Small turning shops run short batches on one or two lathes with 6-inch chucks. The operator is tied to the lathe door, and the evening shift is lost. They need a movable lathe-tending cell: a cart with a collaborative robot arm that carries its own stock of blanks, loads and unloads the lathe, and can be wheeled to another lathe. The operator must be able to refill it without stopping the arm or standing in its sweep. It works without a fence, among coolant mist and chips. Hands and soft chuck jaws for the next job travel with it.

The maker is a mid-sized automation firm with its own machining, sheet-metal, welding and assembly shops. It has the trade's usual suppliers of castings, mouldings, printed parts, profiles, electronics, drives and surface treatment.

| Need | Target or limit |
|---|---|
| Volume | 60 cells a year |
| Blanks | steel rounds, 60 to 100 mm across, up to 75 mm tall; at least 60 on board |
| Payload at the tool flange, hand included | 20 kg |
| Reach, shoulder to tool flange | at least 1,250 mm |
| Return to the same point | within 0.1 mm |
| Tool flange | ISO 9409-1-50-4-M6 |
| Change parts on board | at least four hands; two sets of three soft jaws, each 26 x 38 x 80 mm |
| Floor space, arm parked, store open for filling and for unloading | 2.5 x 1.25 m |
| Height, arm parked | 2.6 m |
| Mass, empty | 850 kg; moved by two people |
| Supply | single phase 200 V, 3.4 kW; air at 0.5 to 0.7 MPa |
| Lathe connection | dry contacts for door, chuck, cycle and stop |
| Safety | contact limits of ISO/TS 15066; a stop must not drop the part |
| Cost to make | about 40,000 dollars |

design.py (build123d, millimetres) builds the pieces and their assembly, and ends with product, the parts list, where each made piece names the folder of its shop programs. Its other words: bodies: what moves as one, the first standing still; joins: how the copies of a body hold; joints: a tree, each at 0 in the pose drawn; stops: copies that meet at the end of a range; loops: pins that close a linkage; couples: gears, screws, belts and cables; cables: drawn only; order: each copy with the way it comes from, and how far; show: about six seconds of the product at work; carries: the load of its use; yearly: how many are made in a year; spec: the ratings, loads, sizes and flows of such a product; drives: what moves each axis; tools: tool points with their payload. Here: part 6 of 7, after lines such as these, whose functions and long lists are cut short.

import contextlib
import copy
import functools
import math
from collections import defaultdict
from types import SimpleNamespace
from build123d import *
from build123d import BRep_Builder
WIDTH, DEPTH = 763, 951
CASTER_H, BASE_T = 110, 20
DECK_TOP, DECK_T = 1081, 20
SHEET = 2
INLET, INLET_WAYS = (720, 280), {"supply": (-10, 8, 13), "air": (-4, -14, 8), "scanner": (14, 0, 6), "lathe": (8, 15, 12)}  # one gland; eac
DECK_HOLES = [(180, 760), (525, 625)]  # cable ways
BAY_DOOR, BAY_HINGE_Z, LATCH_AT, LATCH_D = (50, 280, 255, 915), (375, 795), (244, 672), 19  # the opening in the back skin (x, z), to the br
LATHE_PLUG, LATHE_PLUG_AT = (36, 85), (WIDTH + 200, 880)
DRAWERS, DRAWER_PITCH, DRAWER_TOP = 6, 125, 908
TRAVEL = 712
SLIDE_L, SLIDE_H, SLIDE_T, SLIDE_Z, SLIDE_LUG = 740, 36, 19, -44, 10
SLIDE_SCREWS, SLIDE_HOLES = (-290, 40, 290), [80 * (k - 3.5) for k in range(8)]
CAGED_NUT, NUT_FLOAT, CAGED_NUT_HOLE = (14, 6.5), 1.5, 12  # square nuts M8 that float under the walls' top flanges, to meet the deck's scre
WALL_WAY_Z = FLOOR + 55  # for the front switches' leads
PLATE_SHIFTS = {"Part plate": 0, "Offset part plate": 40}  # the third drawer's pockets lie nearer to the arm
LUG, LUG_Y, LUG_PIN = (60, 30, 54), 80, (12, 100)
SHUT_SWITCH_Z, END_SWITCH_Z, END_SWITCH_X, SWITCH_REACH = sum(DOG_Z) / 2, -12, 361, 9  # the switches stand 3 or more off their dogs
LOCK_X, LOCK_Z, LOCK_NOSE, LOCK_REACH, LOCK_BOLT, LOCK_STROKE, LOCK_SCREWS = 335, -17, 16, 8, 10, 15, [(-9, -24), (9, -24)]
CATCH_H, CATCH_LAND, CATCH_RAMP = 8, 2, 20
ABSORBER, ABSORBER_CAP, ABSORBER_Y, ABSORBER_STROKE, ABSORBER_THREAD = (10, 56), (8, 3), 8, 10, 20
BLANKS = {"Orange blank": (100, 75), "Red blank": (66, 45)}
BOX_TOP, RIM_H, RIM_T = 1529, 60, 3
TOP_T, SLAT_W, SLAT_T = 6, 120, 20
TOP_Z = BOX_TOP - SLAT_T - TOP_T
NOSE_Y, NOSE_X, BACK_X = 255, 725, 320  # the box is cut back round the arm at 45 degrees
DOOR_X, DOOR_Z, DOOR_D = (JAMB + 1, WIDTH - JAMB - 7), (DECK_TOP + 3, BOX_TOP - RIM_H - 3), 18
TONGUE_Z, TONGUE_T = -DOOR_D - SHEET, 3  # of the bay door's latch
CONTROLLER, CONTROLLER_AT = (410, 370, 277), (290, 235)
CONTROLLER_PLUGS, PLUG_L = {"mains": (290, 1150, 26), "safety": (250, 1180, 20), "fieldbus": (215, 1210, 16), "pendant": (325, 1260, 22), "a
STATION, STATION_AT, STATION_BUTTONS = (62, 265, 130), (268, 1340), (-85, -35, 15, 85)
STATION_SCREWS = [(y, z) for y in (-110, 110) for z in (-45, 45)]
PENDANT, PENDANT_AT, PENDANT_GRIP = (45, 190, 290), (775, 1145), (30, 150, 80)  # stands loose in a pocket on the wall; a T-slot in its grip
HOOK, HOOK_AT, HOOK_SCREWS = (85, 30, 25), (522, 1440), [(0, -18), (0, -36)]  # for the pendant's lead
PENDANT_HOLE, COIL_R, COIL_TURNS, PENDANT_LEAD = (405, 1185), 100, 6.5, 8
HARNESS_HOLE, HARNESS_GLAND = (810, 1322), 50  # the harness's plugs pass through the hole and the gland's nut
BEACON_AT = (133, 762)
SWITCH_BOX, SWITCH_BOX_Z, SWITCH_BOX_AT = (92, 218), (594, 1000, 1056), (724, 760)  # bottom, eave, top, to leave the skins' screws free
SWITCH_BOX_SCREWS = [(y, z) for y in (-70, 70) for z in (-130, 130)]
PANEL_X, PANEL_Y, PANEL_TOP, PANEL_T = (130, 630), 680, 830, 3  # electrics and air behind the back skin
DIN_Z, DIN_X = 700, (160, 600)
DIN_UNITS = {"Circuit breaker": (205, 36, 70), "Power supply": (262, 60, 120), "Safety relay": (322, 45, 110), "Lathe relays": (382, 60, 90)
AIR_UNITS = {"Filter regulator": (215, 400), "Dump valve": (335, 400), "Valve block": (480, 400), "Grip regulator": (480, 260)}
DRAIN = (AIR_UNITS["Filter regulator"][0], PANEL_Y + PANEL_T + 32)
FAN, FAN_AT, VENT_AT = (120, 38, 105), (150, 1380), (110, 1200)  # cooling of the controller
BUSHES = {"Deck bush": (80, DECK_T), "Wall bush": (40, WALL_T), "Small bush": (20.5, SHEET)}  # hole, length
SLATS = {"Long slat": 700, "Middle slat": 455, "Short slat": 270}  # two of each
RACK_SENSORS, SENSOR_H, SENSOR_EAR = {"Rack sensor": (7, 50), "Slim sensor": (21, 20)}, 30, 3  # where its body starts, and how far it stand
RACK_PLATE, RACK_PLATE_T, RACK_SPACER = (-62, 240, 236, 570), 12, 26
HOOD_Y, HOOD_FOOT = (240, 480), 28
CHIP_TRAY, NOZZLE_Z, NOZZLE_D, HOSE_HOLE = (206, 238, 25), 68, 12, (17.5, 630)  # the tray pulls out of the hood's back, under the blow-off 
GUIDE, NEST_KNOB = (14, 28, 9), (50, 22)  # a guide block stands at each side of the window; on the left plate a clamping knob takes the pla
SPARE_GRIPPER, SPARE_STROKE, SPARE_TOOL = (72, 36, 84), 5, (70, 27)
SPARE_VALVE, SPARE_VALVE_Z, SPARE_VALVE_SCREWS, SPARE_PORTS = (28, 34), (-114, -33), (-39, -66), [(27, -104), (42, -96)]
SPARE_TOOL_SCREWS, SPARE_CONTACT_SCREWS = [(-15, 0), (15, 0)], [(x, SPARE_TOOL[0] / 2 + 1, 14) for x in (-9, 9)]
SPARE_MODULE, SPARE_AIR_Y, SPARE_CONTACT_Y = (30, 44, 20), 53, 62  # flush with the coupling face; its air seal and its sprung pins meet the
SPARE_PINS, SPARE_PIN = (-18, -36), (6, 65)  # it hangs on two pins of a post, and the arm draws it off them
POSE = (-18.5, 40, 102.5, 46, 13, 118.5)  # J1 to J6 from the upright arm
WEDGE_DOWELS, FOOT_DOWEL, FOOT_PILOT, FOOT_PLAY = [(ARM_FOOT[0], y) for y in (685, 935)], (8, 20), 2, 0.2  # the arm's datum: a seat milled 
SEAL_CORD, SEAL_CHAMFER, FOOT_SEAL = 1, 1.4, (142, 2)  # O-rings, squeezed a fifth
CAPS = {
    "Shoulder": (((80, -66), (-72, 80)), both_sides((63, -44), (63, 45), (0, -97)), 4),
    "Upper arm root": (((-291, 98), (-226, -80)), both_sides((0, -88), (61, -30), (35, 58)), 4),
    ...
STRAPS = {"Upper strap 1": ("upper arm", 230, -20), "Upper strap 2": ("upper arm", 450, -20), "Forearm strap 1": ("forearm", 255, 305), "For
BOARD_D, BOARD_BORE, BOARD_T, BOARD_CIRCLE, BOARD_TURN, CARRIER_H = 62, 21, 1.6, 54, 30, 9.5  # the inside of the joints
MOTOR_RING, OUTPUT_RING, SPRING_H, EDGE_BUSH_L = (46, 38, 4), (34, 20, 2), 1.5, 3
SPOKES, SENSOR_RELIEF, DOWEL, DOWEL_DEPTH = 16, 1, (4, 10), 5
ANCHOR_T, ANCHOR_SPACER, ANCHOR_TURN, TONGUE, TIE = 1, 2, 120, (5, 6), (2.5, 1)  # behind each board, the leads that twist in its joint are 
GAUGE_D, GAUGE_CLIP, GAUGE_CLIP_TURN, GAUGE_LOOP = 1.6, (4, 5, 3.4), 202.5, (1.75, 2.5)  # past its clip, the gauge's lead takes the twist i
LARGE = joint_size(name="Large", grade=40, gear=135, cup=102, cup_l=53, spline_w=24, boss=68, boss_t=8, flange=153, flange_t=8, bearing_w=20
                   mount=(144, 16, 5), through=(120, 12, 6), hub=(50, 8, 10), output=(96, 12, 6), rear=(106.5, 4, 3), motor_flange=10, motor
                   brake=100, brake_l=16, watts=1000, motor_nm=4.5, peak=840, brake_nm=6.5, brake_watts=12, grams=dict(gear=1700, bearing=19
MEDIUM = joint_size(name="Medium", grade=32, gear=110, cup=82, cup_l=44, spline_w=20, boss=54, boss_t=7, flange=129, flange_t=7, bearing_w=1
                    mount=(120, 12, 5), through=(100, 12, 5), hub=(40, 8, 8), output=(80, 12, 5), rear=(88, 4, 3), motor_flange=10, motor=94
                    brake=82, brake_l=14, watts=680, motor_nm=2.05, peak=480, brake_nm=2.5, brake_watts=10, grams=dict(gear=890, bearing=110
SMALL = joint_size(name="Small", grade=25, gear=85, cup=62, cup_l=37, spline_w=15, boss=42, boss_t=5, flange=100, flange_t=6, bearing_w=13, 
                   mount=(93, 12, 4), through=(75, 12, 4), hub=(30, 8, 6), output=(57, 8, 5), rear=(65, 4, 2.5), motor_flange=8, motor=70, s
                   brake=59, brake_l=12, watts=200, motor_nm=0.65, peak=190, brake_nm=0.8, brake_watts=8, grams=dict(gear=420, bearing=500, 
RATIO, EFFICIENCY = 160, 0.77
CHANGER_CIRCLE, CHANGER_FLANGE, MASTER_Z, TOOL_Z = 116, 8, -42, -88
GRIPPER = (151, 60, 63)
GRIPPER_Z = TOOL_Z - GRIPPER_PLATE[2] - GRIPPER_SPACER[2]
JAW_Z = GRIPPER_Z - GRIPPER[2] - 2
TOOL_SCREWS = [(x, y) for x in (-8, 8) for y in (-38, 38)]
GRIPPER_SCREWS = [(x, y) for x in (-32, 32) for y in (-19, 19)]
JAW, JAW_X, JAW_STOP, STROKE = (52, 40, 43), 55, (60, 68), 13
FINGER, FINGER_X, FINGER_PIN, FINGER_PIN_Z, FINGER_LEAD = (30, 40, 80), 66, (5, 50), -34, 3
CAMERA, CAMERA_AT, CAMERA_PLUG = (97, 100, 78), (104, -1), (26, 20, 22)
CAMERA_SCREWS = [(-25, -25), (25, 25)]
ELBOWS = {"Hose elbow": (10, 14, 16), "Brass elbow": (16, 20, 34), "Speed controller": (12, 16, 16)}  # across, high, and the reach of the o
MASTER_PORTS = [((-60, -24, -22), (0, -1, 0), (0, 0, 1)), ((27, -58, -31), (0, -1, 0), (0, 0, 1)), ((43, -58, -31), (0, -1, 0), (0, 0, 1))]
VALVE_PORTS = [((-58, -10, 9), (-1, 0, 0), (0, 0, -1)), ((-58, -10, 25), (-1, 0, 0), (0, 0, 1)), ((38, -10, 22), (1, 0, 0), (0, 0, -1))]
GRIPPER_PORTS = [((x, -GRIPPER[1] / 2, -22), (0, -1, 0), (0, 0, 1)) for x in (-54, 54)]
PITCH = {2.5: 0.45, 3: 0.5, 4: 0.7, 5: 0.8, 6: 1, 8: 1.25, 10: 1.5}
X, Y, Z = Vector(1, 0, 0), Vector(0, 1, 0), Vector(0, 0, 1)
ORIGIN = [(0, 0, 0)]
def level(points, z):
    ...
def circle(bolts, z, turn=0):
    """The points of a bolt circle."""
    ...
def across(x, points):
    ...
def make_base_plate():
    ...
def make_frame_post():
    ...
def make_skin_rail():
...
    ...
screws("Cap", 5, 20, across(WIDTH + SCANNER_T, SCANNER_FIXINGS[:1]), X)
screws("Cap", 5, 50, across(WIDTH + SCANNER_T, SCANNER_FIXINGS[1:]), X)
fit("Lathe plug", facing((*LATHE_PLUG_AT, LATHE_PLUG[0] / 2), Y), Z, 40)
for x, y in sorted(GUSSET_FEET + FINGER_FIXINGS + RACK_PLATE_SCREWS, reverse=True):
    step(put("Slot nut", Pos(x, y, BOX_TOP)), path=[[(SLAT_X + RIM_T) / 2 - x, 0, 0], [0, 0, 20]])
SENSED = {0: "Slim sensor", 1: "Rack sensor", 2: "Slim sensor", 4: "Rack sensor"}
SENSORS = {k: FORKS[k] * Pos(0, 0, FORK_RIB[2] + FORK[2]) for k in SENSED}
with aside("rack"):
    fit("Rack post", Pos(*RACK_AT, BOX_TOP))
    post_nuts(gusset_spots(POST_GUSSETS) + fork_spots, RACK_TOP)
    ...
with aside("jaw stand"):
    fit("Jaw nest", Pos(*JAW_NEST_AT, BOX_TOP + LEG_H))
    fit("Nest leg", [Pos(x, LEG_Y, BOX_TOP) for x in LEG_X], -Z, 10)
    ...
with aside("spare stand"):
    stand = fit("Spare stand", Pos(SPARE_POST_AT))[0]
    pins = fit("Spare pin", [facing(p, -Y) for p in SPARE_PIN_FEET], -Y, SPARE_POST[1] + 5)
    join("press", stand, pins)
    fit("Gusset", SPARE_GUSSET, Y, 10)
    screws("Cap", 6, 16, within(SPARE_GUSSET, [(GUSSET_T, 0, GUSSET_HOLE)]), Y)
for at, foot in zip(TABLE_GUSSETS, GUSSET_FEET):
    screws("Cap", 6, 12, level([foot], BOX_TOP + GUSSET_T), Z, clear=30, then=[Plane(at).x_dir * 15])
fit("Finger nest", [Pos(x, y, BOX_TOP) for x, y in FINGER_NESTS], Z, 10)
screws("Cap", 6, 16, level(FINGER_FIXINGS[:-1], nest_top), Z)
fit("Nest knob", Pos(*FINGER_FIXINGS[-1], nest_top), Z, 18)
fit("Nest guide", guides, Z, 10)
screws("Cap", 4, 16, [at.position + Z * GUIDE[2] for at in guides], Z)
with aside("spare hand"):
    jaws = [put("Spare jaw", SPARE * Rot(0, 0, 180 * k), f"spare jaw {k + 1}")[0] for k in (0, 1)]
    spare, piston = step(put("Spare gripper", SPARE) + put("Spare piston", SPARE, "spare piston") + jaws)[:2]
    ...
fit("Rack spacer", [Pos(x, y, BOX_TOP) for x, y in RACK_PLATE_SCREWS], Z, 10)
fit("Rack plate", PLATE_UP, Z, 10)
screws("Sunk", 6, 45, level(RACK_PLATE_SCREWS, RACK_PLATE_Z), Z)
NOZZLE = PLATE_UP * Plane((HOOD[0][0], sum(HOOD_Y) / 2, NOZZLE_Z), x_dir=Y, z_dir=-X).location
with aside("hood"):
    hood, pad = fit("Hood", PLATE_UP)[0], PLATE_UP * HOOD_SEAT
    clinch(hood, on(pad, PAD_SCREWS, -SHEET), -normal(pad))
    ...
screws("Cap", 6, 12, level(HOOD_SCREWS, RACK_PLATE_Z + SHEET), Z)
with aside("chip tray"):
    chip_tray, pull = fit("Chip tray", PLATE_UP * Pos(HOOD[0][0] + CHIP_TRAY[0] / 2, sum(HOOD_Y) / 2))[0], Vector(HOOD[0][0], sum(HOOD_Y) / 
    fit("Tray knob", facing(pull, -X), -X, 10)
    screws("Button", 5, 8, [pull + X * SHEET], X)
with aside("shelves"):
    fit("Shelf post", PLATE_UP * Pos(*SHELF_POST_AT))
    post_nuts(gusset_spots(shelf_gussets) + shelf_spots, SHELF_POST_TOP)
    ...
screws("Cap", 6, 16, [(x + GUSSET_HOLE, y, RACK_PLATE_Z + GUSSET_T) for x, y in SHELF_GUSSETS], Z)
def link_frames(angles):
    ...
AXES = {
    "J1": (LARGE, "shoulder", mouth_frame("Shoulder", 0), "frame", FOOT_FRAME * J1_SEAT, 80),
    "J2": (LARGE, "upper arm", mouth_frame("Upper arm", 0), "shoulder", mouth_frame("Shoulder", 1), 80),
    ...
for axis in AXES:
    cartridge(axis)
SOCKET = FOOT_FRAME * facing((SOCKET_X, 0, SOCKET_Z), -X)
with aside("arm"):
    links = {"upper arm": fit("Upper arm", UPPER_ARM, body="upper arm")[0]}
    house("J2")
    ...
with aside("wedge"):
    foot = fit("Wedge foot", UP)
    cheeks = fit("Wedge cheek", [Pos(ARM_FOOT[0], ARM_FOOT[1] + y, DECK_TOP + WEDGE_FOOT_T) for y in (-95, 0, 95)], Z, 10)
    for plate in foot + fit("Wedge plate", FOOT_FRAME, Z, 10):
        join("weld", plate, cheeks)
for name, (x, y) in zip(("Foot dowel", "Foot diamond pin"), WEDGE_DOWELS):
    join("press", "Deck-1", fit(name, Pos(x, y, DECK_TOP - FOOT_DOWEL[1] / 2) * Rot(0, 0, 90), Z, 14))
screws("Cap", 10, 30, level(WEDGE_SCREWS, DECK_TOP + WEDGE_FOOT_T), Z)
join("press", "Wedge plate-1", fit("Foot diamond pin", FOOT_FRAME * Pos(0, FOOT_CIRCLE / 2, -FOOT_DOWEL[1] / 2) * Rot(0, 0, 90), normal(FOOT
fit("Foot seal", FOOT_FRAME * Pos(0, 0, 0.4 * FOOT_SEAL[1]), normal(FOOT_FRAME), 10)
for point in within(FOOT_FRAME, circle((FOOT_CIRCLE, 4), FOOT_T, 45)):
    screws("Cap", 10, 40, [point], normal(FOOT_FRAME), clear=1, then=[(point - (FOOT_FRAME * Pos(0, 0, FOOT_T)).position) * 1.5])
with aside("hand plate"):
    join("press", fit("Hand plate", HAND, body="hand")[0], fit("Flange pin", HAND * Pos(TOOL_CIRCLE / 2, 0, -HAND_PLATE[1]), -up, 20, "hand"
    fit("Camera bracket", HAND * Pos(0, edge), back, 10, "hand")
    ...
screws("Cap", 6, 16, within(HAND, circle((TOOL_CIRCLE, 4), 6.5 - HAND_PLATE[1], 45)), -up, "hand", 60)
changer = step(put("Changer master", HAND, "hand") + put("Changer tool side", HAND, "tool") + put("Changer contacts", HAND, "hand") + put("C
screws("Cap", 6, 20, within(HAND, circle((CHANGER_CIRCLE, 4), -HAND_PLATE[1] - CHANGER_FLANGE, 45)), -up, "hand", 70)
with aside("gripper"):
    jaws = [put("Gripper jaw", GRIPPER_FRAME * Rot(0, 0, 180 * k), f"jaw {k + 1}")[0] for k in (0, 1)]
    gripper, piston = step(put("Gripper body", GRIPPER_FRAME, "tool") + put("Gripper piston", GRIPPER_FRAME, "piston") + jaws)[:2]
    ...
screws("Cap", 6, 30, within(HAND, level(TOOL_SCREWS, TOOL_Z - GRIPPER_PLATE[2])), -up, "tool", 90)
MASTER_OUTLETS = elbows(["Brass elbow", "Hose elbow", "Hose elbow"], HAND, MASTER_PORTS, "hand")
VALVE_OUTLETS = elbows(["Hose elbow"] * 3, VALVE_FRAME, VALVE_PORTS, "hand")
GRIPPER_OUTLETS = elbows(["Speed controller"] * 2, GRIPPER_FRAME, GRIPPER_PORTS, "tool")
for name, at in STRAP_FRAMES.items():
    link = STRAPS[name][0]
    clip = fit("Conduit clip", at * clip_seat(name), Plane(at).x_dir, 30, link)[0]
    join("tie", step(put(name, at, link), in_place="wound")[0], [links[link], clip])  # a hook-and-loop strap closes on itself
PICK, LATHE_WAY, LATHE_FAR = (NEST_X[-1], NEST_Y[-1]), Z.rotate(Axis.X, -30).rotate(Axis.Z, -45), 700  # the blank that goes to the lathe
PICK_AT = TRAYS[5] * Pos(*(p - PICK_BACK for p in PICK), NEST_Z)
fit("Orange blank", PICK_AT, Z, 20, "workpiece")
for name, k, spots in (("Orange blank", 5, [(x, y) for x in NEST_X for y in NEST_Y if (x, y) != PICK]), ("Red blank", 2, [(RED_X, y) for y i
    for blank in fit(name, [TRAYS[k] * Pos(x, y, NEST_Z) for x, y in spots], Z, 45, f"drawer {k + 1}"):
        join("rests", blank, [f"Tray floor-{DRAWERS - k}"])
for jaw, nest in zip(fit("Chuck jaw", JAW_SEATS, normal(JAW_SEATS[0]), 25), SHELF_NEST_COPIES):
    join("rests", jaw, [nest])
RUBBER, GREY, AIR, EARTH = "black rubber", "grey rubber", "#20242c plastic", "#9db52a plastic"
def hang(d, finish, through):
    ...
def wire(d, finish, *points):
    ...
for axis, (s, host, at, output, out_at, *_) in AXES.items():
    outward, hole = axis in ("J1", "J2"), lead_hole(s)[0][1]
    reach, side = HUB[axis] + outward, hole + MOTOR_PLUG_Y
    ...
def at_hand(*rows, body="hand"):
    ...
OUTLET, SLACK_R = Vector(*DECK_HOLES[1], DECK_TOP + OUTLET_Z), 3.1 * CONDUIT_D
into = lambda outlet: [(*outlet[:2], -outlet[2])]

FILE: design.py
hang(4, AIR, MASTER_OUTLETS[2:] + into(VALVE_OUTLETS[2]))
hang(3, RUBBER, at_hand(((-64, -24, -35), (0, -1, 0)), ((-52, -84, -22), (0.4, -0.7, 0.6)), ((-33, -108, 10), (0.3, 0, 1)), ((-29, -85, 22), (0, 1, 0))))
camera_plug = Vector(CAMERA_AT[0], 0, CAMERA_AT[1] + CAMERA[2] / 2) + Vector(CAMERA_PLUG)
hang(5, RUBBER, at_hand(((-60, 24, -26), (0, 1, 0)), ((-58, 52, 2), (0.1, 0.2, 1)), ((-24, 66, 28), (1, 0.2, 0.3)), ((80, 74, 48), (0.8, -0.2, 0.5)), (camera_plug + Vector(-8, 20, 20), (0.5, -1, 0)), (camera_plug, (0, 0, -1))))
for way, outlet in zip((-1, 1), GRIPPER_OUTLETS):
    hang(4, AIR, at_hand(((way * 58, -10, TOOL_Z + 12), (way, 0, 0)), ((way * 82, -24, TOOL_Z - 2), (0, -0.6, -0.8)), ((way * 64, -39, TOOL_Z - 22), (-way, -0.2, -0.7)), body="tool") + into(outlet))
hang(3, RUBBER, at_hand(((0, -72, MASTER_Z - 16), (0, -1, 0)), ((0, -86, TOOL_Z - 10), (0, 0.1, -1)), ((0, -30, GRIPPER_Z - 12), (0, 1, 0)), body="tool"))
# The spare hand takes its air and its 24 V through the changer once the arm has coupled it.
at_spare = lambda *rows: [("frame", within(SPARE, [p])[0], within(SPARE, [way])[0] - SPARE.position) for p, way in rows]
port_x, (near, far) = SPARE_VALVE[0] / 2 + 9, [(y, z + ELBOWS["Hose elbow"][2]) for y, z in SPARE_PORTS]
hang(4, AIR, at_spare(((port_x, *near), Z), ((port_x + 5, 32, -66), (0.2, 0, 1)), ((port_x + 7, SPARE_GRIPPER[1] / 2, -50), -Y)))
module_z = SPARE_TOOL[1] - SPARE_MODULE[2]
hang(4, AIR, at_spare(((port_x, *far), Z), ((port_x - 3, 46, -38), (-0.25, 0.15, 1)), ((0, SPARE_AIR_Y - 2, module_z - 6), Z)))
hang(3, RUBBER, at_spare(((5, 70, module_z - 11), -Z), ((5, 70, -35), -Z), ((5, 52, -53), -Y)))

# ---------------------------------------------------------------- in the cabinet and the upper box
RISER = Vector(*DECK_HOLES[0], DECK_TOP)
MAINS, SAFETY, FIELDBUS, TEACH, HARNESS, VISION, FIELDS = (Vector(CONTROLLER_AT[0] + CONTROLLER[0] / 2 + PLUG_L, y, z) for y, z, _ in CONTROLLER_PLUGS.values())
TERMINAL_Y, OVER, UNDER = panel_face + 22, DIN_Z + 50, DIN_Z - 50
SUPPLY_IN, AIR_IN, SCANNER_IN, LATHE_IN = ((INLET[0] + y, INLET[1] + z) for y, z, _ in INLET_WAYS.values())
BREAKER, SUPPLY, RELAY, LATHE, IO, INPUTS, EARTHS = (x for x, _, _ in DIN_UNITS.values())
REGULATOR, DUMP, VALVES, GRIP_AIR = (Vector(x, panel_face + 20, z) for x, z in AIR_UNITS.values())
PLUG_END = (SOCKET * Pos(0, 0, 42)).position


def over_controller(socket, z, x=290):
    """The corners of a lead from behind the controller, over its top, to one of its plugs."""
    return [(x, 440, z), (socket.X + 55, socket.Y, z), socket + X * 55, socket]


def from_above(d, finish, x, lane, *points):
    """A lead from a rail unit's top terminal up through the deck; lane: its place in the deck's hole."""
    rise, z = RISER + Vector(*lane), OVER + 150 + 2 * lane[1]
    wire(d, finish, (x, TERMINAL_Y, OVER), (x, TERMINAL_Y, z - 60), (rise.X, rise.Y, z), (rise.X, rise.Y, points[0][2]), *points)


wire(13, RUBBER, (WIDTH + 60, DEPTH + 60, 7), (WIDTH + 60, 860, 7), (WIDTH + 75, SUPPLY_IN[0], 80), (WIDTH + 75, *SUPPLY_IN), (WIDTH - 70, *SUPPLY_IN), (WIDTH - 70, 860, 560), (90, 860, 560), (90, SWITCH_BOX_AT[0] + 7, SWITCH_BOX_AT[1]), (-SHEET, SWITCH_BOX_AT[0] + 7, SWITCH_BOX_AT[1]))

wire(10, RUBBER, (-SHEET, SWITCH_BOX_AT[0] - 8, SWITCH_BOX_AT[1] + 4), (70, SWITCH_BOX_AT[0] - 8, SWITCH_BOX_AT[1] + 4), (120, TERMINAL_Y, OVER + 60), (BREAKER, TERMINAL_Y, OVER + 60), (BREAKER, TERMINAL_Y, OVER))
wire(4, EARTH, (-SHEET, SWITCH_BOX_AT[0] - 4, SWITCH_BOX_AT[1] - 10), (45, SWITCH_BOX_AT[0] - 4, SWITCH_BOX_AT[1] - 10), (45, PANEL_LUG.Y, PANEL_LUG.Z), PANEL_LUG)
wire(4, EARTH, SWITCH_LUG, SWITCH_LUG - Z * 40, PANEL_LUG + Vector(-50, 20, 20), PANEL_LUG + Vector(-25, 2, 2), PANEL_LUG)
wire(4, EARTH, (EARTHS - 6, TERMINAL_Y, UNDER), (EARTHS - 6, TERMINAL_Y, 560), (EARTHS - 30, FRAME_LUG.Y, 300), (EARTHS - 30, FRAME_LUG.Y, FRAME_LUG.Z), FRAME_LUG)
wire(4, EARTH, (EARTHS + 6, TERMINAL_Y, UNDER), (EARTHS + 6, TERMINAL_Y, 610), (612, 740, 590), (690, 720, 590), (SERVICE_LUG.X, SERVICE_LUG.Y, 550), SERVICE_LUG)
from_above(4, EARTH, EARTHS, (18, 20), (60, 480, BOX_LUG.Z), (30, 200, BOX_LUG.Z), BOX_LUG + Y * 25, BOX_LUG)
fan_lead = (UP * FAN_SEAT * Pos(40, -FAN[0] / 2, FAN[1] - 6)).position
from_above(4, RUBBER, SUPPLY, (6, 24), (fan_lead.X, fan_lead.Y, fan_lead.Z - 60), fan_lead)
wire(7, RUBBER, (BREAKER + 9, TERMINAL_Y, UNDER), (BREAKER + 9, TERMINAL_Y, UNDER - 40), (SUPPLY, TERMINAL_Y, UNDER - 40), (SUPPLY, TERMINAL_Y, UNDER))
wire(10, RUBBER, (BREAKER - 9, TERMINAL_Y, UNDER), (BREAKER - 9, TERMINAL_Y, UNDER - 50), (RISER.X - 24, RISER.Y, UNDER - 50), (RISER.X - 24, RISER.Y, 1372), *over_controller(MAINS, 1372, 200))
for k, x in enumerate((RELAY - 14, IO - 50)):
    wire(5, GREY, (SUPPLY + 15 - 30 * k, TERMINAL_Y + 30, OVER), (SUPPLY + 15 - 30 * k, TERMINAL_Y + 30, OVER + 25 + 15 * k), (x, TERMINAL_Y + 20, OVER + 25 + 15 * k), (x, TERMINAL_Y + 20, OVER))
from_above(7, "yellow plastic", RELAY, (0, -24), *over_controller(SAFETY, 1384, 220))
from_above(6, "green plastic", IO - 40, (18, -16), *over_controller(FIELDBUS, 1394, 240))
for d, x, lane, z in ((8, RELAY + 14, (-8, 0), STATION_AT[1] + 3.5), (6, INPUTS, (-20, 16), STATION_AT[1] - 4.5)):  # the stop button, and the three push buttons
    from_above(d, GREY, x, lane, (45, 470, z), (45, STATION_AT[0], z), (RIM_T, STATION_AT[0], z))
from_above(5, GREY, IO - 28, (-8, 22), (*BEACON_AT, 1400), (*BEACON_AT, TOP_Z + TOP_T))
wire(PENDANT_LEAD, RUBBER, (RIM_T - 24, *PENDANT_HOLE), (45, *PENDANT_HOLE), (80, 460, PENDANT_HOLE[1]), (400, 460, PENDANT_HOLE[1]), (400, 460, 1370), (TEACH.X + 40, TEACH.Y + 20, 1370), TEACH + X * 40, TEACH)
coil = Vector(-10, HOOK_AT[0], HOOK_AT[1] + PENDANT_LEAD / 2 + 1.2 - COIL_R)
side = (PENDANT_PLACE * Pos(-PENDANT[0] / 2, -PENDANT[1] / 2, 75)).position
hang(PENDANT_LEAD, RUBBER, [("frame", p, way) for p, way in (((RIM_T - 24, *PENDANT_HOLE), -X), ((RIM_T - 50, PENDANT_HOLE[0], PENDANT_HOLE[1] + 26), Z), ((-20, PENDANT_HOLE[0] + 8, PENDANT_HOLE[1] + 100), (0.3, 0.1, 1)),
     *((coil - Y.rotate(Axis.X, -90 * k) * COIL_R - X * ((PENDANT_LEAD + 0.5) * k / 4), Z.rotate(Axis.X, -90 * k)) for k in range(round(4 * COIL_TURNS) + 1)), (side + Vector(-8, -45, 45), -Z), (side, Y))])
wire(16, RUBBER, *over_controller(HARNESS, 1420, 300)[::-1], (230, 620, 1420), (230, *HARNESS_HOLE), (BACK_X + 90, *HARNESS_HOLE), PLUG_END + normal(SOCKET) * 45, PLUG_END)
for k, (fork, lane) in enumerate(zip(SENSED, [(147, 81), (153, 87), (147, 87), (101, 110)])):  # each lead runs down the post in a lane of its own
    x0, y = RACK_SENSORS[SENSED[fork]][0], RACK_HOLE[1] + 4 * (k - 1.5)
    if SENSED[fork] == "Slim sensor":
        start, out = within(SENSORS[fork], [(x0, 0, 10), (x0 - 15, 0, 10)])
    else:
        start, out = (within(SENSORS[fork], [(x0 + 7, 0, 10)])[0] - Z * (SENSOR_H / 2 + drop) for drop in (0, 20))
    from_above(4, RUBBER, IO - 16 + 8 * k, (12 + 6 * k, 8), (45, 560, 1440 + 6 * k), (RACK_HOLE[0], y + 80, 1440 + 6 * k), (RACK_HOLE[0], y, 1440 + 6 * k), (RACK_HOLE[0], y, BOX_TOP + 5), (70, y - 6, BOX_TOP + 5), (92, lane[1], 1610), (*lane, 1730), (*lane, out.Z - 55), out, start)
into_conduit = lambda y: [(OUTLET.X, OUTLET.Y + y, PANEL_TOP + 130), OUTLET + Y * y, OUTLET + Vector(-30, y)]
wire(8, GREY, (IO + 40, TERMINAL_Y, OVER), (IO + 40, TERMINAL_Y, PANEL_TOP + 50), *into_conduit(-4))
wire(5, "blue plastic", *over_controller(VISION, 1403, 260)[::-1], (RISER.X + 8, RISER.Y - 6, 1403), (RISER.X + 8, RISER.Y - 6, 990), (OUTLET.X + 8, OUTLET.Y, 990), OUTLET + Vector(8, 0, 8), OUTLET + Vector(-30, 0, 8))
for k, (d, lane) in enumerate(((6, 3.5), (4, 9), (4, -10.3))):  # the gripper's air, and the changer's lock and release
    start, x = Vector(AIR_UNITS["Valve block"][0] + 55, panel_face + 14, AIR_UNITS["Valve block"][1] + 15 - 15 * k), 604 + 8 * k
    out = GRIP_AIR + Vector(28, 9, 10)  # the gripper's air comes from its regulator, and passes behind the other hoses
    begin = [start, (x, start.Y, start.Z)] if k else [out, (x, out.Y, out.Z), (x, out.Y, 440), (x, start.Y, 480)]
    wire(d, AIR, *begin, (x, start.Y, PANEL_TOP + 50), *into_conduit(lane))
blow, lane, jet, z = Vector(VALVES.X + 55, panel_face + 14, VALVES.Z - 30), RISER + Vector(29, -3), (NOZZLE * Pos(20, 0, 11)).position, NOZZLE.position.Z
wire(6, AIR, blow, (628, blow.Y, blow.Z), (628, blow.Y, PANEL_TOP + 140), (lane.X, lane.Y, PANEL_TOP + 140), (lane.X, lane.Y, 1460), (*HOSE_HOLE, 1460), (*HOSE_HOLE, z), (HOSE_HOLE[0], HOOD_Y[1] + 11, z), (jet.X, HOOD_Y[1] + 11, z), jet)
wire(5, GREY, (IO + 48, TERMINAL_Y, UNDER), (IO + 48, TERMINAL_Y, 520), (IO + 36, panel_face + 42, 490), (IO + 36, panel_face + 42, AIR_UNITS["Valve block"][1] + 50))
wire(6, AIR, VALVES - Z * 35, GRIP_AIR + Z * 35)
wire(4, GREY, (IO + 56, TERMINAL_Y, UNDER), (IO + 56, TERMINAL_Y, 520), (545, GRIP_AIR.Y + 22, 480), (545, GRIP_AIR.Y + 22, GRIP_AIR.Z - 30), GRIP_AIR + Vector(25, 22, -30))
wire(8, AIR, REGULATOR + X * 45, DUMP - X * 35)
wire(8, AIR, DUMP + X * 35, VALVES - X * 55)
wire(6, AIR, (*DRAIN, REGULATOR.Z - 117), (*DRAIN, CASTER_H - 30))
wire(6, "yellow plastic", (RELAY - 12, TERMINAL_Y, UNDER), (RELAY - 12, TERMINAL_Y, DUMP.Z + 75))
for k, (a, b) in enumerate(((RELAY + 8, LATHE - 18), (RELAY + 18, IO - 56), (LATHE + 18, IO - 46))):  # the shared stop, the valves' switched 24 V, and the lathe's signals
    y, z = TERMINAL_Y + 35 - 9 * (k > 0), OVER + (22, 55, 28)[k]
    wire(5, GREY, (a, y, OVER), (a, y, z), (b, y, z), (b, y, OVER))
wire(12, GREY, (LATHE, TERMINAL_Y + 10, UNDER), (LATHE, TERMINAL_Y + 10, 585), (LATHE, 830, 610), (600, 830, 610), (640, 830, 400), (WIDTH - 110, *LATHE_IN), (WIDTH + 100, *LATHE_IN),
     (WIDTH + 100, LATHE_IN[0], LATHE_PLUG[0] / 2), (LATHE_PLUG_AT[0], LATHE_IN[0], LATHE_PLUG[0] / 2), (*LATHE_PLUG_AT, LATHE_PLUG[0] / 2))  # it drops in the scanner's blind sector
wire(4, GREY, (IO - 54, TERMINAL_Y + 20, UNDER), (IO - 54, TERMINAL_Y + 20, 520), (AIR_UNITS["Filter regulator"][0] + 34, TERMINAL_Y + 20, 520), (AIR_UNITS["Filter regulator"][0] + 34, TERMINAL_Y + 20, AIR_UNITS["Filter regulator"][1] + 22))
SCANNER_PLUG, SCANNER_WAY = (SCANNER * Pos(-65, 12, 30)).position, -Plane(SCANNER).x_dir
lane = RISER + Vector(-16, -18)
wire(6, "yellow plastic", *over_controller(FIELDS, 1436, 280)[::-1], (lane.X, lane.Y, 1436), (lane.X, lane.Y, 900), (lane.X, 800, 860), (lane.X, 800, 560), (WIDTH - 90, 800, 420), (WIDTH - 90, *SCANNER_IN), (WIDTH + 50, *SCANNER_IN), (WIDTH + 60, 800, SCANNER_PLUG.Z), SCANNER_PLUG + SCANNER_WAY * 45, SCANNER_PLUG)
wire(8, AIR, (WIDTH + 40, DEPTH + 60, 4), (WIDTH + 40, 860, 4), (WIDTH + 55, AIR_IN[0], 60), (WIDTH + 55, *AIR_IN), (WIDTH - 50, *AIR_IN), (WIDTH - 110, 830, 240), (140, 830, 240), (140, panel_face + 20, AIR_UNITS["Filter regulator"][1]), (AIR_UNITS["Filter regulator"][0] - 45, panel_face + 20, AIR_UNITS["Filter regulator"][1]))
for k in range(DRAWERS):
    lane, tail = 5 * (k - 2.5), within(SHUT_SWITCHES[k], [(0, 0, 45 - SWITCH_REACH)])[0]
    out, low, x = tail - Y * (30 - lane), WALL_WAY_Z + lane, IO - 44 + 7 * k
    wire(4, RUBBER, tail, out, (out.X, out.Y, low), (WIDTH / 2, out.Y, low), (WIDTH / 2, 620, low), (95, 620, low), (95, 640, 585 + lane), (95, 780, 585 + lane), (x, 780, 585 + lane), (x, TERMINAL_Y + 10, 600 + lane), (x, TERMINAL_Y + 10, UNDER))
    for j, tail in enumerate(on(LOCKS[k], [LOCK_CONTACT], LOCK_L) + within(END_SWITCHES[k], [(0, 0, 45 - SWITCH_REACH)])):
        x, low, out = IO - 44 + 7 * k + 42 * j, 525 + lane, Vector(tail.X, 642, tail.Z)
        wire(4, (GREY, RUBBER)[j], tail, out, (668 + 22 * j, out.Y, out.Z), (668 + 22 * j, 672, low), (668 + 22 * j, 765 + 6 * j, low), (x, 765 + 6 * j, low), (x, TERMINAL_Y - 8, low), (x, TERMINAL_Y - 8, UNDER))

# ================================================================ what each piece is made of
WHITE, ARM_WHITE, BLACK, GREEN, BLUE, OLIVE = "#e4e7ec paint", "#f3f3f1 paint", "#1b1b1d paint", "#58ad32 paint", "#4a52a8 plastic", "#77705a paint"
S235, DC01, AL, CAST, EXTRUDED = "mild steel S235", "steel DC01", "aluminium 6061-T6", "aluminium A356", "aluminium 6063-T6"
SIZES = (LARGE, MEDIUM, SMALL)
sized = lambda *names: [f"{s.name} {name}" for s in SIZES for name in names]
MADE = [
    (S235, BLACK, ["Base plate", "Frame post", "Skin rail", "Sill rail", "Cross rail", "Long rail", "Deck", "Rack plate", "Wedge foot", "Wedge cheek", "Wedge plate", "Holder plate", "Holder arm", "Holder stem", "Holder block"]),
    (S235, "#9a9c9e paint", ["Slide wall", "Lock angle", "Bay angle"]),
    (S235, "blackened steel", ["Switch dog", "Lock dog", "End dog", "Drawer lug", "Drawer flag", "Drawer handle", "Spare finger"]),
    (S235, WHITE, ["Top plate", "Box foot", "Box lug", "Jamb bar", "Holder backing", "Scanner bracket", "Scanner plate", "Scanner strut", "Tray front rail", "Tray back rail", "Tray handle rail", "Tray lug rail", "Tray bearer"]),
    (DC01, WHITE, ["Operator end", "Robot end", "Side skin", "Back skin", "Bay door", "Door stop", "Service panel", "Switch panel", "Left wall", "Right wall", "Front rim", "Back rim", "Door", "Hatch", "Hatch cover", "Hood", "Hood back", "Hood cheek", "Hood frame", "Chip tray", "Marker plate", "Top cover", "Pendant dock", "Cable hook"]),
    ("galvanised steel DX51D", "zinc steel", ["Panel plate"]),
    ("stainless steel 304", "stainless steel", ["Hand fork", "Wide lead anchor", "Slim lead anchor", *sized("cable tube")]),
    ("aluminium 5052-H32", "#a9aeab paint", ["Label plate"]),
    ("aluminium 5052-H32", "aluminium", ["Shelf", "Shelf fork", "Valve bracket", "Tray floor", *PLATE_SHIFTS]),
    (EXTRUDED, "aluminium", [*SLATS, "Rack post", "Shelf post", "Nest leg"]),
    ("acetal (POM)", BLUE, ["Shelf nest", "Jaw nest", "Finger nest"]),
    ("acetal (POM)", "black plastic", ["Nest guide"]),
    ("rubber NBR", "black rubber", ["Hood pad"]),
    ("foam", "#8c8e90 rubber", [cap + " gasket" for cap in CAPS]),
    (CAST, ARM_WHITE, list(CASTINGS)),
    (CAST, BLACK, ["Arm base"]),
    ("PA12", ARM_WHITE, [cap + " cap" for cap in CAPS]),
    ("PA12", GREEN, ["Base ring", "Forearm ring half", "Flange ring"]),
    (AL, "aluminium", [*sized("gear housing", "motor housing", "motor cover"), "Wide bearing cap", "Slim bearing cap", "Board carrier", "Forearm coupling", "Tool flange", "Hand plate", "Gripper plate", "Front fork bracket", "Side fork bracket"]),
    (AL, BLACK, ["Gripper spacer", "Camera bracket"]),
    (AL, OLIVE, ["Jaw carrier"]),
    (AL, "#5f5c94 paint", ["Spare stand"]),
    ("steel C45", "blackened steel", ["Finger"]),
    ("steel C45", "steel", [f"{kind} {name}" for kind in ("Wide", "Slim") for name in ("encoder hub", "tube hub")]),
    ("alloy steel 42CrMo4", "steel", sized("motor shaft", "torque sensor")),
    ("FR4", "green", ["Joint board"]),
]


def tapped(d, points, way, depth, pitch=None, male=False):
    return [{"male": male, "d": d, "pitch": pitch or PITCH[d], "from": list(Vector(p)), "to": list(Vector(p) + way * depth)} for p in points]


def port_threads(ports):
    return [thread for at, way, _ in ports for thread in tapped(5, [at], -Vector(way), 5)]


def unit(name, finish, grams, threads=None, material=None):
    return {"bought": name, "finish": finish, "grams": grams, **({"threads": threads} if threads else {}), **({"material": material} if material else {})}


SLIDES = "two-way telescopic ball slide, 740 long, 712 travel, with detents, 90 kg a pair"
CASTER = "levelling swivel caster 75 mm, 500 kg, with a wind-down pad that locks wheel and swivel"
CHANGER = "pneumatic tool changer, 25 kg, with 24 V contacts and a ball lock that stays shut without air"
AIR_GRIPPER = "pneumatic centring parallel gripper, one cylinder of bore 50 and a wedge, 6 bar, 13 mm and 540 N a jaw, with a measuring position sensor"
SMALL_GRIPPER = "pneumatic centring parallel gripper, one cylinder of bore 32 and a wedge, 6 bar, 5 mm and 220 N a jaw"
HAND_VALVE = "twin solenoid valve 24 V 1 W with pilot check valves that keep the grip without air"
LATCH_UNIT = "quarter-turn latch with wing knob, key and detents, for a hole of 19 x 16"
LOCK_UNIT = f"solenoid bolt 24 V 8 W, {LOCK_STROKE} mm stroke, shot by its spring, 1500 N across, with a bolt contact and a release knob"
CAGE_UNIT = f"weld-on cage nut M8, floats {NUT_FLOAT} each way"
SCANNER_UNIT = "safety laser scanner 24 V 4 W, 275 degrees, with a warning and a protective field"
HINGE_UNIT = "weld-on lift-off flag hinge 96 mm"
BOUGHT = {
    "Caster plate": unit(CASTER, "zinc steel", 650, material="steel"),
    "Caster fork": unit(CASTER, "zinc steel", 900, material="steel"),
    "Caster wheel": unit(CASTER, "black plastic", 450, material="PA6"),
    "Slide outer": unit(SLIDES, "zinc steel", 900, tapped(5, [(x, 0, 0) for x in SLIDE_SCREWS], Y, SLIDE_WEB), "steel"),
    "Slide middle": unit(SLIDES, "zinc steel", 1100, material="steel"),
    "Slide inner": unit(SLIDES, "zinc steel", 750, tapped(5, [(x, SLIDE_T, 0) for x in SLIDE_HOLES], -Y, 6.9), "steel"),
    "Lug pin": {"bought": f"ISO2338 {LUG_PIN[0]}x{LUG_PIN[1]}", "finish": "blackened steel"},
    "Finger pin": {"bought": f"ISO2338 {FINGER_PIN[0]}x{FINGER_PIN[1]}"},
    "Flange pin": {"bought": "headed diamond locating pin 6 x 18", "finish": "steel", "material": "steel"},
    "Clinch nut": {"bought": "CLINCH M5"},
    "Earth stud": {"bought": "STUD M6x16"},
    "Earth lock washer": {"bought": "serrated lock washer DIN 6798 A 6.4", "finish": "zinc steel", "material": "steel"},
    "Earth lug": {"bought": "ring lug M6 for 4 to 6 mm2, earth", "finish": "tin", "material": "copper"},
    "Earth nut": {"bought": "ISO4032 M6"},
    "Grommet": unit("grommet for a hole of 20.5", "black rubber", 2, material="rubber NBR"),
    "Proximity switch": unit("inductive proximity switch M12 x 1, 24 V, 8 mm range, with its lock nut", "nickel", 25, tapped(12, ORIGIN, -Z, SWITCH_REACH, 1, True)),
    "Drawer lock": unit(LOCK_UNIT, "zinc steel", 220, material="steel"),
    "Lock bolt": unit(LOCK_UNIT, "steel", 25, material="steel"),
    "Shock absorber": unit(f"miniature shock absorber M10 x 1 with cap, {ABSORBER_STROKE} mm stroke, 15 J, thread lock", "nickel", 25, tapped(ABSORBER[0], ORIGIN, -Z, ABSORBER[1], 1, True), "steel"),
    "DIN rail": unit("top-hat rail EN 60715 35 x 7.5", "zinc steel", 150, material="steel"),
    "Circuit breaker": unit("two-pole circuit breaker 250 V 20 A, rail clip", "light grey plastic", 250),
    "Power supply": unit("power supply 200 V to 24 V 5 A 120 W, rail clip", "aluminium", 650),
    "Safety relay": unit("two-channel safety relay 24 V 2 W, with instant and 0.5 s delayed contacts, rail clip", "yellow plastic", 300),
    "IO module": unit("fieldbus input and output module 24 V 5 W, 32 in 32 out with a supply of their own, 2 analogue in 1 out, rail clip", "dark grey plastic", 400),
    "Input module": unit("extension of 16 inputs 24 V 1 W, plugs into the side of the fieldbus module, rail clip", "dark grey plastic", 110),
    "Lathe relays": unit("interface relay module 24 V 3 W, 8 in 8 out, with terminals for the shared stop, rail clip", "#5a6e8c plastic", 350),
    "Lathe plug": unit("keyed round plug, 28 contacts 24 V, for the lathe's robot interface", "black plastic", 140),
    "Dump valve": unit("two-channel monitored safety exhaust valve 24 V 3 W with soft start and silencer", "aluminium", 900, tapped(5, [(x, 0, 0) for x in (-20, 20)], Y, 10), "aluminium"),
    "Latch body": unit(LATCH_UNIT, "black plastic", 25, tapped(LATCH_D, ORIGIN, -Z, DOOR_D, 1, True), "zinc"),
    "Latch knob": unit(LATCH_UNIT, "black plastic", 25, tapped(5, [(0, 0, TONGUE_Z - TONGUE_T + 0.2)], Z, 10), "zinc"),
    "Latch nut": unit("thin nut M19 x 1", "zinc steel", 8, tapped(LATCH_D, ORIGIN, Z, 5, 1), "steel"),
    "Latch tongue": {"bought": "tongue 36 for a quarter-turn latch, square hole 8", "finish": "zinc steel", "material": "steel"},
    "Post cap": unit("end cap for a profile 60 x 60", "black plastic", 18, material="PA6"),
    "Spare pin": {"bought": f"ISO2338 {SPARE_PIN[0]}x{SPARE_PIN[1]}"},
    "Pendant gland": unit("split cable gland M25 x 1.5 that grips 8", "black plastic", 18, tapped(25, ORIGIN, -Z, 12, 1.5, True)),
    "Pendant gland nut": unit("gland lock nut M25 x 1.5", "black plastic", 5, tapped(25, ORIGIN, Z, 6, 1.5)),
    "Filter regulator": unit("air filter regulator 10 bar with shut-off valve, automatic drain and pressure switch", "light grey plastic", 550, tapped(5, [(x, 0, 0) for x in (-20, 20)], Y, 10), "aluminium"),
    "Grip regulator": unit("electronic pressure regulator 24 V 4 W, 0.05 to 0.9 MPa, that reports its pressure", "light grey plastic", 350, tapped(5, [(x, 0, 0) for x in (-20, 20)], Y, 10), "aluminium"),
    "Valve block": unit("block of four solenoid valves 24 V 1 W", "aluminium", 600, tapped(5, [(x, 0, 0) for x in (-20, 20)], Y, 10), "aluminium"),
    "Controller": unit("robot controller 200 V 3 kVA with six servo amplifiers, brake outputs, safe torque off, two-channel safety inputs and fans", "#3a3c40 paint", 20000, material="steel"),
    "Conduit elbow": unit("flanged elbow for corrugated conduit 28", "black plastic", 70),
    "Inlet gland": unit("split cable gland M63 x 1.5 that grips 13, 12, 8 and 6", "black plastic", 110, tapped(63, ORIGIN, -Z, 12, 1.5, True)),
    "Inlet gland nut": unit("gland lock nut M63 x 1.5", "black plastic", 22, tapped(63, ORIGIN, Z, 8, 1.5)),
    "Harness gland": unit(f"split cable gland M{HARNESS_GLAND} x 1.5 that grips 16", "black plastic", 70, tapped(HARNESS_GLAND, ORIGIN, -Z, 12, 1.5, True)),
    "Harness gland nut": unit(f"gland lock nut M{HARNESS_GLAND} x 1.5", "black plastic", 15, tapped(HARNESS_GLAND, ORIGIN, Z, 8, 1.5)),
    **{name: {"bought": f"push-in grommet for a hole of {d}", "finish": "black rubber", "material": "rubber NBR"} for name, (d, _) in BUSHES.items()},
    "Earth terminals": unit("row of four earth terminals 6 mm2, rail clip", "#9db52a plastic", 90),
    "Nut cage": unit(CAGE_UNIT, "#9a9c9e paint", 6, material=S235),
    "Caged nut": unit(CAGE_UNIT, "zinc steel", 7, tapped(8, ORIGIN, Z, CAGED_NUT[1]), "steel"),
    "Blow nozzle": unit("blow-off nozzle 2 mm, bulkhead M12 x 1, with a push-in elbow for a hose of 6", "nickel", 45, tapped(NOZZLE_D, ORIGIN, -Z, 12, 1, True), "brass"),
    "Nozzle nut": {"bought": "ISO4035 M12x1"},
    "Tray knob": unit("mushroom knob 20 with a brass insert M5", "black plastic", 6, tapped(5, ORIGIN, Z, 9)),
    "Fan": unit("fan 120 x 38, 24 V 5 W, 180 m3/h", "black plastic", 290),
    "Fan nut": {"bought": "ISO10511 M4"},
    "Levelling foot": unit("levelling foot M12, 80 across", "zinc steel", 260, tapped(12, [(0, 0, 22)], Z, 68, 1.75, True), "steel"),
    "Foot nut": {"bought": "ISO4032 M12"},
    "Foot seal": {"bought": f"ORING {FOOT_SEAL[0]}x{FOOT_SEAL[1]}"},
    "Flange plug": {"bought": "sealing plug for a hole of 20", "finish": "black rubber", "material": "rubber NBR"},
    "Switch box": unit("enclosed main switch 250 V 25 A with fuses, earth terminal and cord gland", WHITE, 3700, tapped(5, across(0, SWITCH_BOX_SCREWS), -X, 10), "steel"),
    "Safety scanner": unit(SCANNER_UNIT, BLACK, 520, tapped(5, level(SCANNER_SCREWS, 0), Z, 13), "aluminium"),
    "Scanner hood": unit(SCANNER_UNIT, "#e2e2de plastic", 30),
    "Scanner window": unit(SCANNER_UNIT, "black plastic", 120),
    "Hinge pin leaf": unit(HINGE_UNIT, "#b4b4b0 paint", 60, material=S235),
    "Hinge eye leaf": unit(HINGE_UNIT, "#b4b4b0 paint", 45, material=S235),
    "Door catch": unit("push-to-open magnet catch 40 N, 3 mm stroke", "black plastic", 60),
    "Beacon": unit("signal lamp 24 V 2 W, screwed on from below", "#d8d8d4 plastic", 150, tapped(5, [(-20, 0, 0), (20, 0, 0)], Z, 10)),
    "Button station": unit("push-button station 24 V, three buttons", WHITE, 1400, tapped(5, across(0, STATION_SCREWS), -X, 10) + tapped(22, [(-STATION[0], STATION_BUTTONS[3], 0)], X, 14, 1), "steel"),
    "Stop button": unit("two-channel emergency stop button 24 V, M22 x 1", "red plastic", 40, tapped(22, ORIGIN, -Z, 12, 1, True)),
    "Pendant": unit("tablet teach pendant 24 V 15 W with enabling switch and stop button", "black plastic", 1400),
    "Slot nut": unit("slot nut M6 for slot 8", "zinc steel", 10, tapped(6, [(0, 0, -2.2)], -Z, 5.6), "steel"),
    "Gusset": unit("die-cast gusset for 30 series profile", "aluminium", 45, material="aluminium"),
    "Rack sensor": unit("photoelectric presence sensor 24 V with bracket", "black plastic", 60),
    "Slim sensor": unit("slim photoelectric presence sensor 24 V", "black plastic", 20),
    "Rack spacer": unit(f"spacer 20 x 6.6 x {RACK_SPACER}", "black plastic", 20, material="aluminium"),
    "Spare gripper": unit(SMALL_GRIPPER, "aluminium", 480, tapped(5, level(SPARE_TOOL_SCREWS, 0), -Z, 10) + tapped(4, [(0, SPARE_GRIPPER[1] / 2, z) for z in SPARE_VALVE_SCREWS], -Y, 8), "aluminium"),
    "Spare piston": unit(SMALL_GRIPPER, "steel", 45, material="steel"),
    "Spare jaw": unit(SMALL_GRIPPER, "steel", 75, material="steel"),
    "Spare valve": unit("solenoid valve 24 V 1 W on its sub-base, with check valves that keep the grip without air", "#33302e paint", 140, tapped(5, across(SPARE_VALVE[0] / 2, SPARE_PORTS), -X, 5), "aluminium"),
    "Hose elbow": unit("push-in elbow M5 for 4 mm hose", "nickel", 8, tapped(5, ORIGIN, -Z, 4, male=True), "brass"),
    "Brass elbow": unit("long push-in elbow M5 for 4 mm hose, with check valve", "brass", 45, tapped(5, ORIGIN, -Z, 4, male=True), "brass"),
    "Speed controller": unit("push-in elbow M5 for 4 mm hose, with throttle", "black plastic", 10, tapped(5, ORIGIN, -Z, 4, male=True), "brass"),
    "Clamp lever": unit("adjustable clamping lever with stud M6 x 16", "black plastic", 35, tapped(6, ORIGIN, Z, 16, male=True), "steel"),
    "Nest knob": unit(f"domed clamping knob {NEST_KNOB[0]} with stud M6 x 16", "#b9a09e plastic", 45, tapped(6, ORIGIN, -Z, 16, male=True), "steel"),
    "Spare changer side": unit("light tool plate of the tool changer", "aluminium", 210, tapped(3, SPARE_CONTACT_SCREWS, -Y, 9), "aluminium"),
    "Spare contacts": unit("contact module 24 V for a tool plate, with sprung pins and one sealed air passage", "#8b8785 plastic", 50),
    "Base socket": unit("keyed hybrid socket M36 x 1.5 with plug, 19 contacts 400 V 12 A and 12 for the bus, and a cable clamp behind them", "black plastic", 220, tapped(SOCKET_D, ORIGIN, -Z, 9, 1.5, True), "brass"),
    "Motor socket": unit("keyed 4-pole socket with latching plug, 600 V 10 A, crimp contacts", "black plastic", 4, material="PA6"),
    "Anchor spacer": {"bought": f"spacer 5 x 2.7 x {ANCHOR_SPACER}", "finish": "nickel", "material": "brass"},
    "Gauge clip": {"bought": f"bond-on cable clip that grips {GAUGE_D}", "finish": "white plastic", "material": "PA6"},
    **{axis + " cable tie": {"bought": f"heat-stable cable tie {TIE[0]} x 100", "finish": "black plastic", "material": "PA6", "flexible": True} for axis in AXES},

    "Arm earth washer": {"bought": "serrated lock washer DIN 6798 A 3.2", "finish": "zinc steel", "material": "steel"},
    "Arm earth lug": {"bought": "ring lug M3 for 0.5 to 1.5 mm2, earth", "finish": "tin", "material": "copper"},
    "Joint dowel": {"bought": f"ground diamond locating pin {DOWEL[0]} f7 x {DOWEL[1]}", "finish": "steel", "material": "steel"},
    "Foot diamond pin": {"bought": f"ground diamond locating pin {FOOT_DOWEL[0]} p6 x {FOOT_DOWEL[1]}", "finish": "steel", "material": "steel"},
    "Foot dowel": {"bought": f"ISO2338 {FOOT_DOWEL[0]}x{FOOT_DOWEL[1]}"},
    "Changer master": unit(CHANGER, "aluminium", 520, port_threads(MASTER_PORTS), "aluminium"),
    "Changer contacts": unit(CHANGER, "#666c48 plastic", 15),
    "Changer plug": unit(CHANGER, "nickel", 15),
    "Changer tool side": unit(CHANGER, BLACK, 450, tapped(6, level(TOOL_SCREWS, TOOL_Z), Z, 14), "aluminium"),
    "Gripper body": unit(AIR_GRIPPER, OLIVE, 990, tapped(6, level(GRIPPER_SCREWS, 0), -Z, 14) + port_threads(GRIPPER_PORTS), "aluminium"),
    "Gripper piston": unit(AIR_GRIPPER, "steel", 110, material="steel"),
    "Gripper jaw": unit(AIR_GRIPPER, "steel", 150, tapped(6, level(CARRIER_SCREWS, -GRIPPER[2] - 2), Z, 14), "steel"),
    "Camera": unit("vision camera with ring light, 24 V 6 W", "#2e2826 paint", 600, tapped(5, [(x, CAMERA[1] / 2, z) for x, z in CAMERA_SCREWS], -Y, 10), "aluminium"),
    "Hand valve": unit(HAND_VALVE, "#3a3836 paint", 150, tapped(5, [(x, 0, z) for x, z in VALVE_SCREWS], -Y, 10) + port_threads(VALVE_PORTS), "aluminium"),
    "Valve lid": unit(HAND_VALVE, "#c9c4bd plastic", 5),
    "Conduit clip": unit("hinged clip for corrugated conduit 28", "black plastic", 14, material="PA6"),
    **{name: {"bought": "hook-and-loop strap 20 wide", "finish": "black fabric", "material": "fabric", "flexible": True} for name in STRAPS},
    "Chuck jaw": {"bought": "soft top jaw for a 6-inch power chuck", "finish": "blackened steel", "material": "steel C45", "prop": True},
    **{name: {"bought": f"sawn plastic blank {d} x {h}", "finish": finish, "material": "acetal (POM)", "prop": True} for (name, (d, h)), finish in zip(BLANKS.items(), ("#f2a03c plastic", "#b5242a plastic"))},
}
for s in SIZES:
    gear = f"strain wave gear set, size {s.grade}, ratio {RATIO}"
    crossed = f"sealed crossed roller bearing {s.tip_seal[1]} x {s.gear} x {s.bearing_w + 2}, rollers {s.roller}, C0 {s.static_kn} kN, with bolt holes and a face seal"
    brake = f"spring-applied brake 24 V {s.brake_watts} W, {s.brake_nm:g} N m"
    motor = f"frameless servo motor {s.stator} x {s.stack}, 200 V {s.watts} W, {s.motor_nm} N m"
    ball = "BEARING " + {25: "6805", 17: "6803"}[s.ball[0]]
    share = lambda what, part: round(s.grams[what] * part)
    BOUGHT |= {f"{s.name} {name}": piece for name, piece in {
        "circular spline": unit(gear, "steel", share("gear", 0.5), material="steel"),
        "flexspline": unit(gear, "steel", share("gear", 0.2), material="steel"),
        "wave generator": unit(gear, "steel", share("gear", 0.3), material="steel"),
        "output bearing outer": unit(crossed, "steel", share("bearing", 0.48), material="steel"),
        "output bearing inner": unit(crossed, "steel", share("bearing", 0.52), material="steel"),
        "stator": unit(motor, "copper", share("motor", 0.72), material="steel"),
        "rotor": unit(motor, "dark grey paint", share("motor", 0.28), material="steel"),
        "shaft bearing outer": {"bought": ball},
        "shaft bearing inner": {"bought": ball},
        "wave spring": {"bought": f"wave spring washer for a bearing of {s.ball[1]}, free height {2 * SPRING_H:g}", "finish": "steel", "material": "spring steel"},
        "circlip": {"bought": f"circlip DIN 471 {s.ball[0] - 1}", "finish": "blackened steel", "material": "spring steel", "flexible": True},
        "edge bush": {"bought": f"flanged nylon bush {s.tube[1]} x {s.tube[0]} x {EDGE_BUSH_L + 1}", "finish": "white plastic", "material": "PA6"},
        "mouth seal": {"bought": f"ORING {s.gear}x{SEAL_CORD}"},
        "brake body": unit(brake, "blackened steel", share("brake", 0.88), tapped(2.5, circle((BOARD_CIRCLE, 3), s.carrier_z, BOARD_TURN), Z, 7), "steel"),
        "brake disc": unit(brake, "steel", share("brake", 0.12), material="steel"),
        "motor encoder ring": unit(f"two-pole NdFeB magnet ring {MOTOR_RING[0]} x {MOTOR_RING[1]} x {MOTOR_RING[2]}, for an encoder", "dark grey paint", 16, material="steel"),
        "output encoder ring": unit(f"nonius encoder ring {OUTPUT_RING[0]} x {OUTPUT_RING[1]} x {OUTPUT_RING[2]}, 32 and 31 pole pairs", "dark grey paint", 7, material="steel"),
        "strain gauge": {"bought": f"strain gauge, two full bridges 1000 ohm on a foil ring of {s.relief:g}", "finish": "#b8792a plastic", "material": "PET"},
        "lip seal": unit(f"rotary lip seal {s.gear} x {s.gear + 8} x 4", "black rubber", round(s.gear / 12), material="rubber NBR"),
    }.items()}
for kind, s in (("Wide", LARGE), ("Slim", SMALL)):
    thin = "thin ball bearing {} ZZ, {} x {} x {}".format({20: 6704, 15: 6702}[s.tube_ball[0]], *s.tube_ball)
    BOUGHT |= {f"{kind} tube bearing {side}": unit(thin, "steel", round(s.tube_ball[1] / 10), material="steel") for side in ("inner", "outer")}
    BOUGHT |= {f"{kind} {name} seal": unit("rotary lip seal {} x {} x {}".format(*size), "black rubber", 2, material="rubber NBR") for name, size in (("cap", s.cap_seal), ("tip", s.tip_seal))}

PIECES = {name: {"folder": name.lower().replace(" ", "_"), "material": material, "finish": finish} for material, finish, names in MADE for name in names} | BOUGHT
PIECES |= {name: piece | {"finish": "blackened steel"} for name, piece in STANDARD.items()}


def copies(name, piece):
    return [at * piece for at in PLACES[name]]


# ================================================================ the work cycle
def reach(goal, angles):
    """The angles that bring the hand to goal, by Newton's steps from angles near by."""
    def miss(q):
        hand = Plane(link_frames(q)[-1] * Rot(180, 0, 0))
        return [*(goal.origin - hand.origin), *(hand.x_dir.cross(goal.x_dir) + hand.y_dir.cross(goal.y_dir) + hand.z_dir.cross(goal.z_dir)) * 100]

    while math.hypot(*(error := miss(angles))) > 0.01:
        slopes = [miss([a + 0.01 * (j == k) for j, a in enumerate(angles)]) for k in range(6)]
        rows = [[(e - slope[i]) / 0.01 for slope in slopes] + [e] for i, e in enumerate(error)]
        for k in range(6):
            rows[k:] = sorted(rows[k:], key=lambda row: -abs(row[k]))
            rows = [row if row is rows[k] else [a - b * row[k] / rows[k][k] for a, b in zip(row, rows[k])] for row in rows]
        turns = [row[6] / row[k] for k, row in enumerate(rows)]
        angles = [a + turn_by * min(1, 10 / max(map(abs, turns))) for a, turn_by in zip(angles, turns)]
    return angles


def arm(angles):
    return {axis: round(a - drawn, 3) for axis, a, drawn in zip(AXES, angles, POSE)}


GRIP_DEPTH, GRIP_CLOSE, CARRY_STEPS, MARKER_POSE = 40, 2.4, 14, (22, 24, 101, 103, 72, 112)
grip_at = PICK_AT.position + Z * (BLANKS["Orange blank"][1] - GRIP_DEPTH - JAW_Z + JAW[2] + FINGER[2])
angles, CARRY = reach(Plane(grip_at + Z * 120, x_dir=X + Y, z_dir=Z), POSE), []
OVER_BLANK = arm(angles)
for far in (LATHE_FAR * k / CARRY_STEPS for k in range(CARRY_STEPS + 1)):
    angles = reach(Plane(grip_at + LATHE_WAY * far, x_dir=X + Y, z_dir=Z), angles)
    CARRY.append({"move": arm(angles) | {"workpiece": far}, "seconds": 0.1, "steady": True})
SHOW = [
    {"move": arm(MARKER_POSE) | {joint: TRAVEL / 2 for joint in ("front runner 3", "back runner 3", "drawer 3")} | {"lock 3": CATCH_H - 2}, "seconds": 1.2},  # the camera reads the lathe's marker; the filled drawer goes in, and its ramp lifts the bolt
    {"move": OVER_BLANK | {"lock 3": 0}, "seconds": 1.2},
    {"move": CARRY[0]["move"], "seconds": 0.4},
    {"move": {"grip": GRIP_CLOSE}, "seconds": 0.2},
    *CARRY[1:],  # to the lathe
    *CARRY[-2::-1],  # and back into the drawer
    {"move": {"grip": 0}, "seconds": 0.2},
    {"move": OVER_BLANK, "seconds": 0.4},
    {"move": arm(POSE), "seconds": 0.6},
]


if __name__ == "__main__":
    assembly = Compound(children=[
        *copies("Base plate", make_base_plate()),  # Base plate
        *copies("Frame post", make_frame_post()),  # Frame post
        *copies("Sill rail", make_sill_rail()),  # Sill rail
        *copies("Cross rail", make_cross_rail()),  # Cross rail
        *copies("Long rail", make_long_rail()),  # Long rail
        *copies("Skin rail", make_skin_rail()),  # Skin rail
        *copies("Caster plate", make_caster_plate()),  # Caster plate
        *copies("Caster fork", make_caster_fork()),  # Caster fork
        *copies("Caster wheel", make_caster_wheel()),  # Caster wheel
        *copies("Slide wall", make_slide_wall()),  # Slide wall
        *copies("Nut cage", make_nut_cage()),  # Nut cage
        *copies("Caged nut", make_caged_nut()),  # Caged nut
        *copies("Wall bush", make_bush("Wall bush")),  # Wall bush
        *copies("Slide outer", make_slide_outer()),  # Slide outer
        *copies("Slide middle", make_slide_middle()),  # Slide middle
        *copies("Slide inner", make_slide_inner()),  # Slide inner
        *copies("Tray front rail", make_tray_front_rail()),  # Tray front rail
        *copies("Tray back rail", make_tray_back_rail()),  # Tray back rail
        *copies("Tray handle rail", make_tray_handle_rail()),  # Tray handle rail
        *copies("Tray lug rail", make_tray_lug_rail()),  # Tray lug rail
        *copies("Tray bearer", make_tray_bearer()),  # Tray bearer
        *copies("Tray floor", make_tray_floor()),  # Tray floor
        *copies("Drawer flag", make_drawer_flag()),  # Drawer flag
        *copies("Drawer handle", make_drawer_handle()),  # Drawer handle
        *copies("Drawer lug", make_drawer_lug()),  # Drawer lug
        *copies("Lug pin", make_dowel_pin(*LUG_PIN)),  # Lug pin
        *copies("Switch dog", make_switch_dog()),  # Switch dog
        *copies("Lock dog", make_lock_dog()),  # Lock dog
        *copies("Shock absorber", make_shock_absorber()),  # Shock absorber
        *copies("End dog", make_end_dog()),  # End dog
        *copies("Bay angle", make_bay_angle()),  # Bay angle
        *copies("Lock angle", make_lock_angle()),  # Lock angle
        *copies("Part plate", make_part_plate("Part plate")),  # Part plate
        *copies("Offset part plate", make_part_plate("Offset part plate")),  # Offset part plate
        *copies("Proximity switch", make_proximity_switch()),  # Proximity switch
        *copies("Drawer lock", make_drawer_lock()),  # Drawer lock
        *copies("Lock bolt", make_lock_bolt()),  # Lock bolt
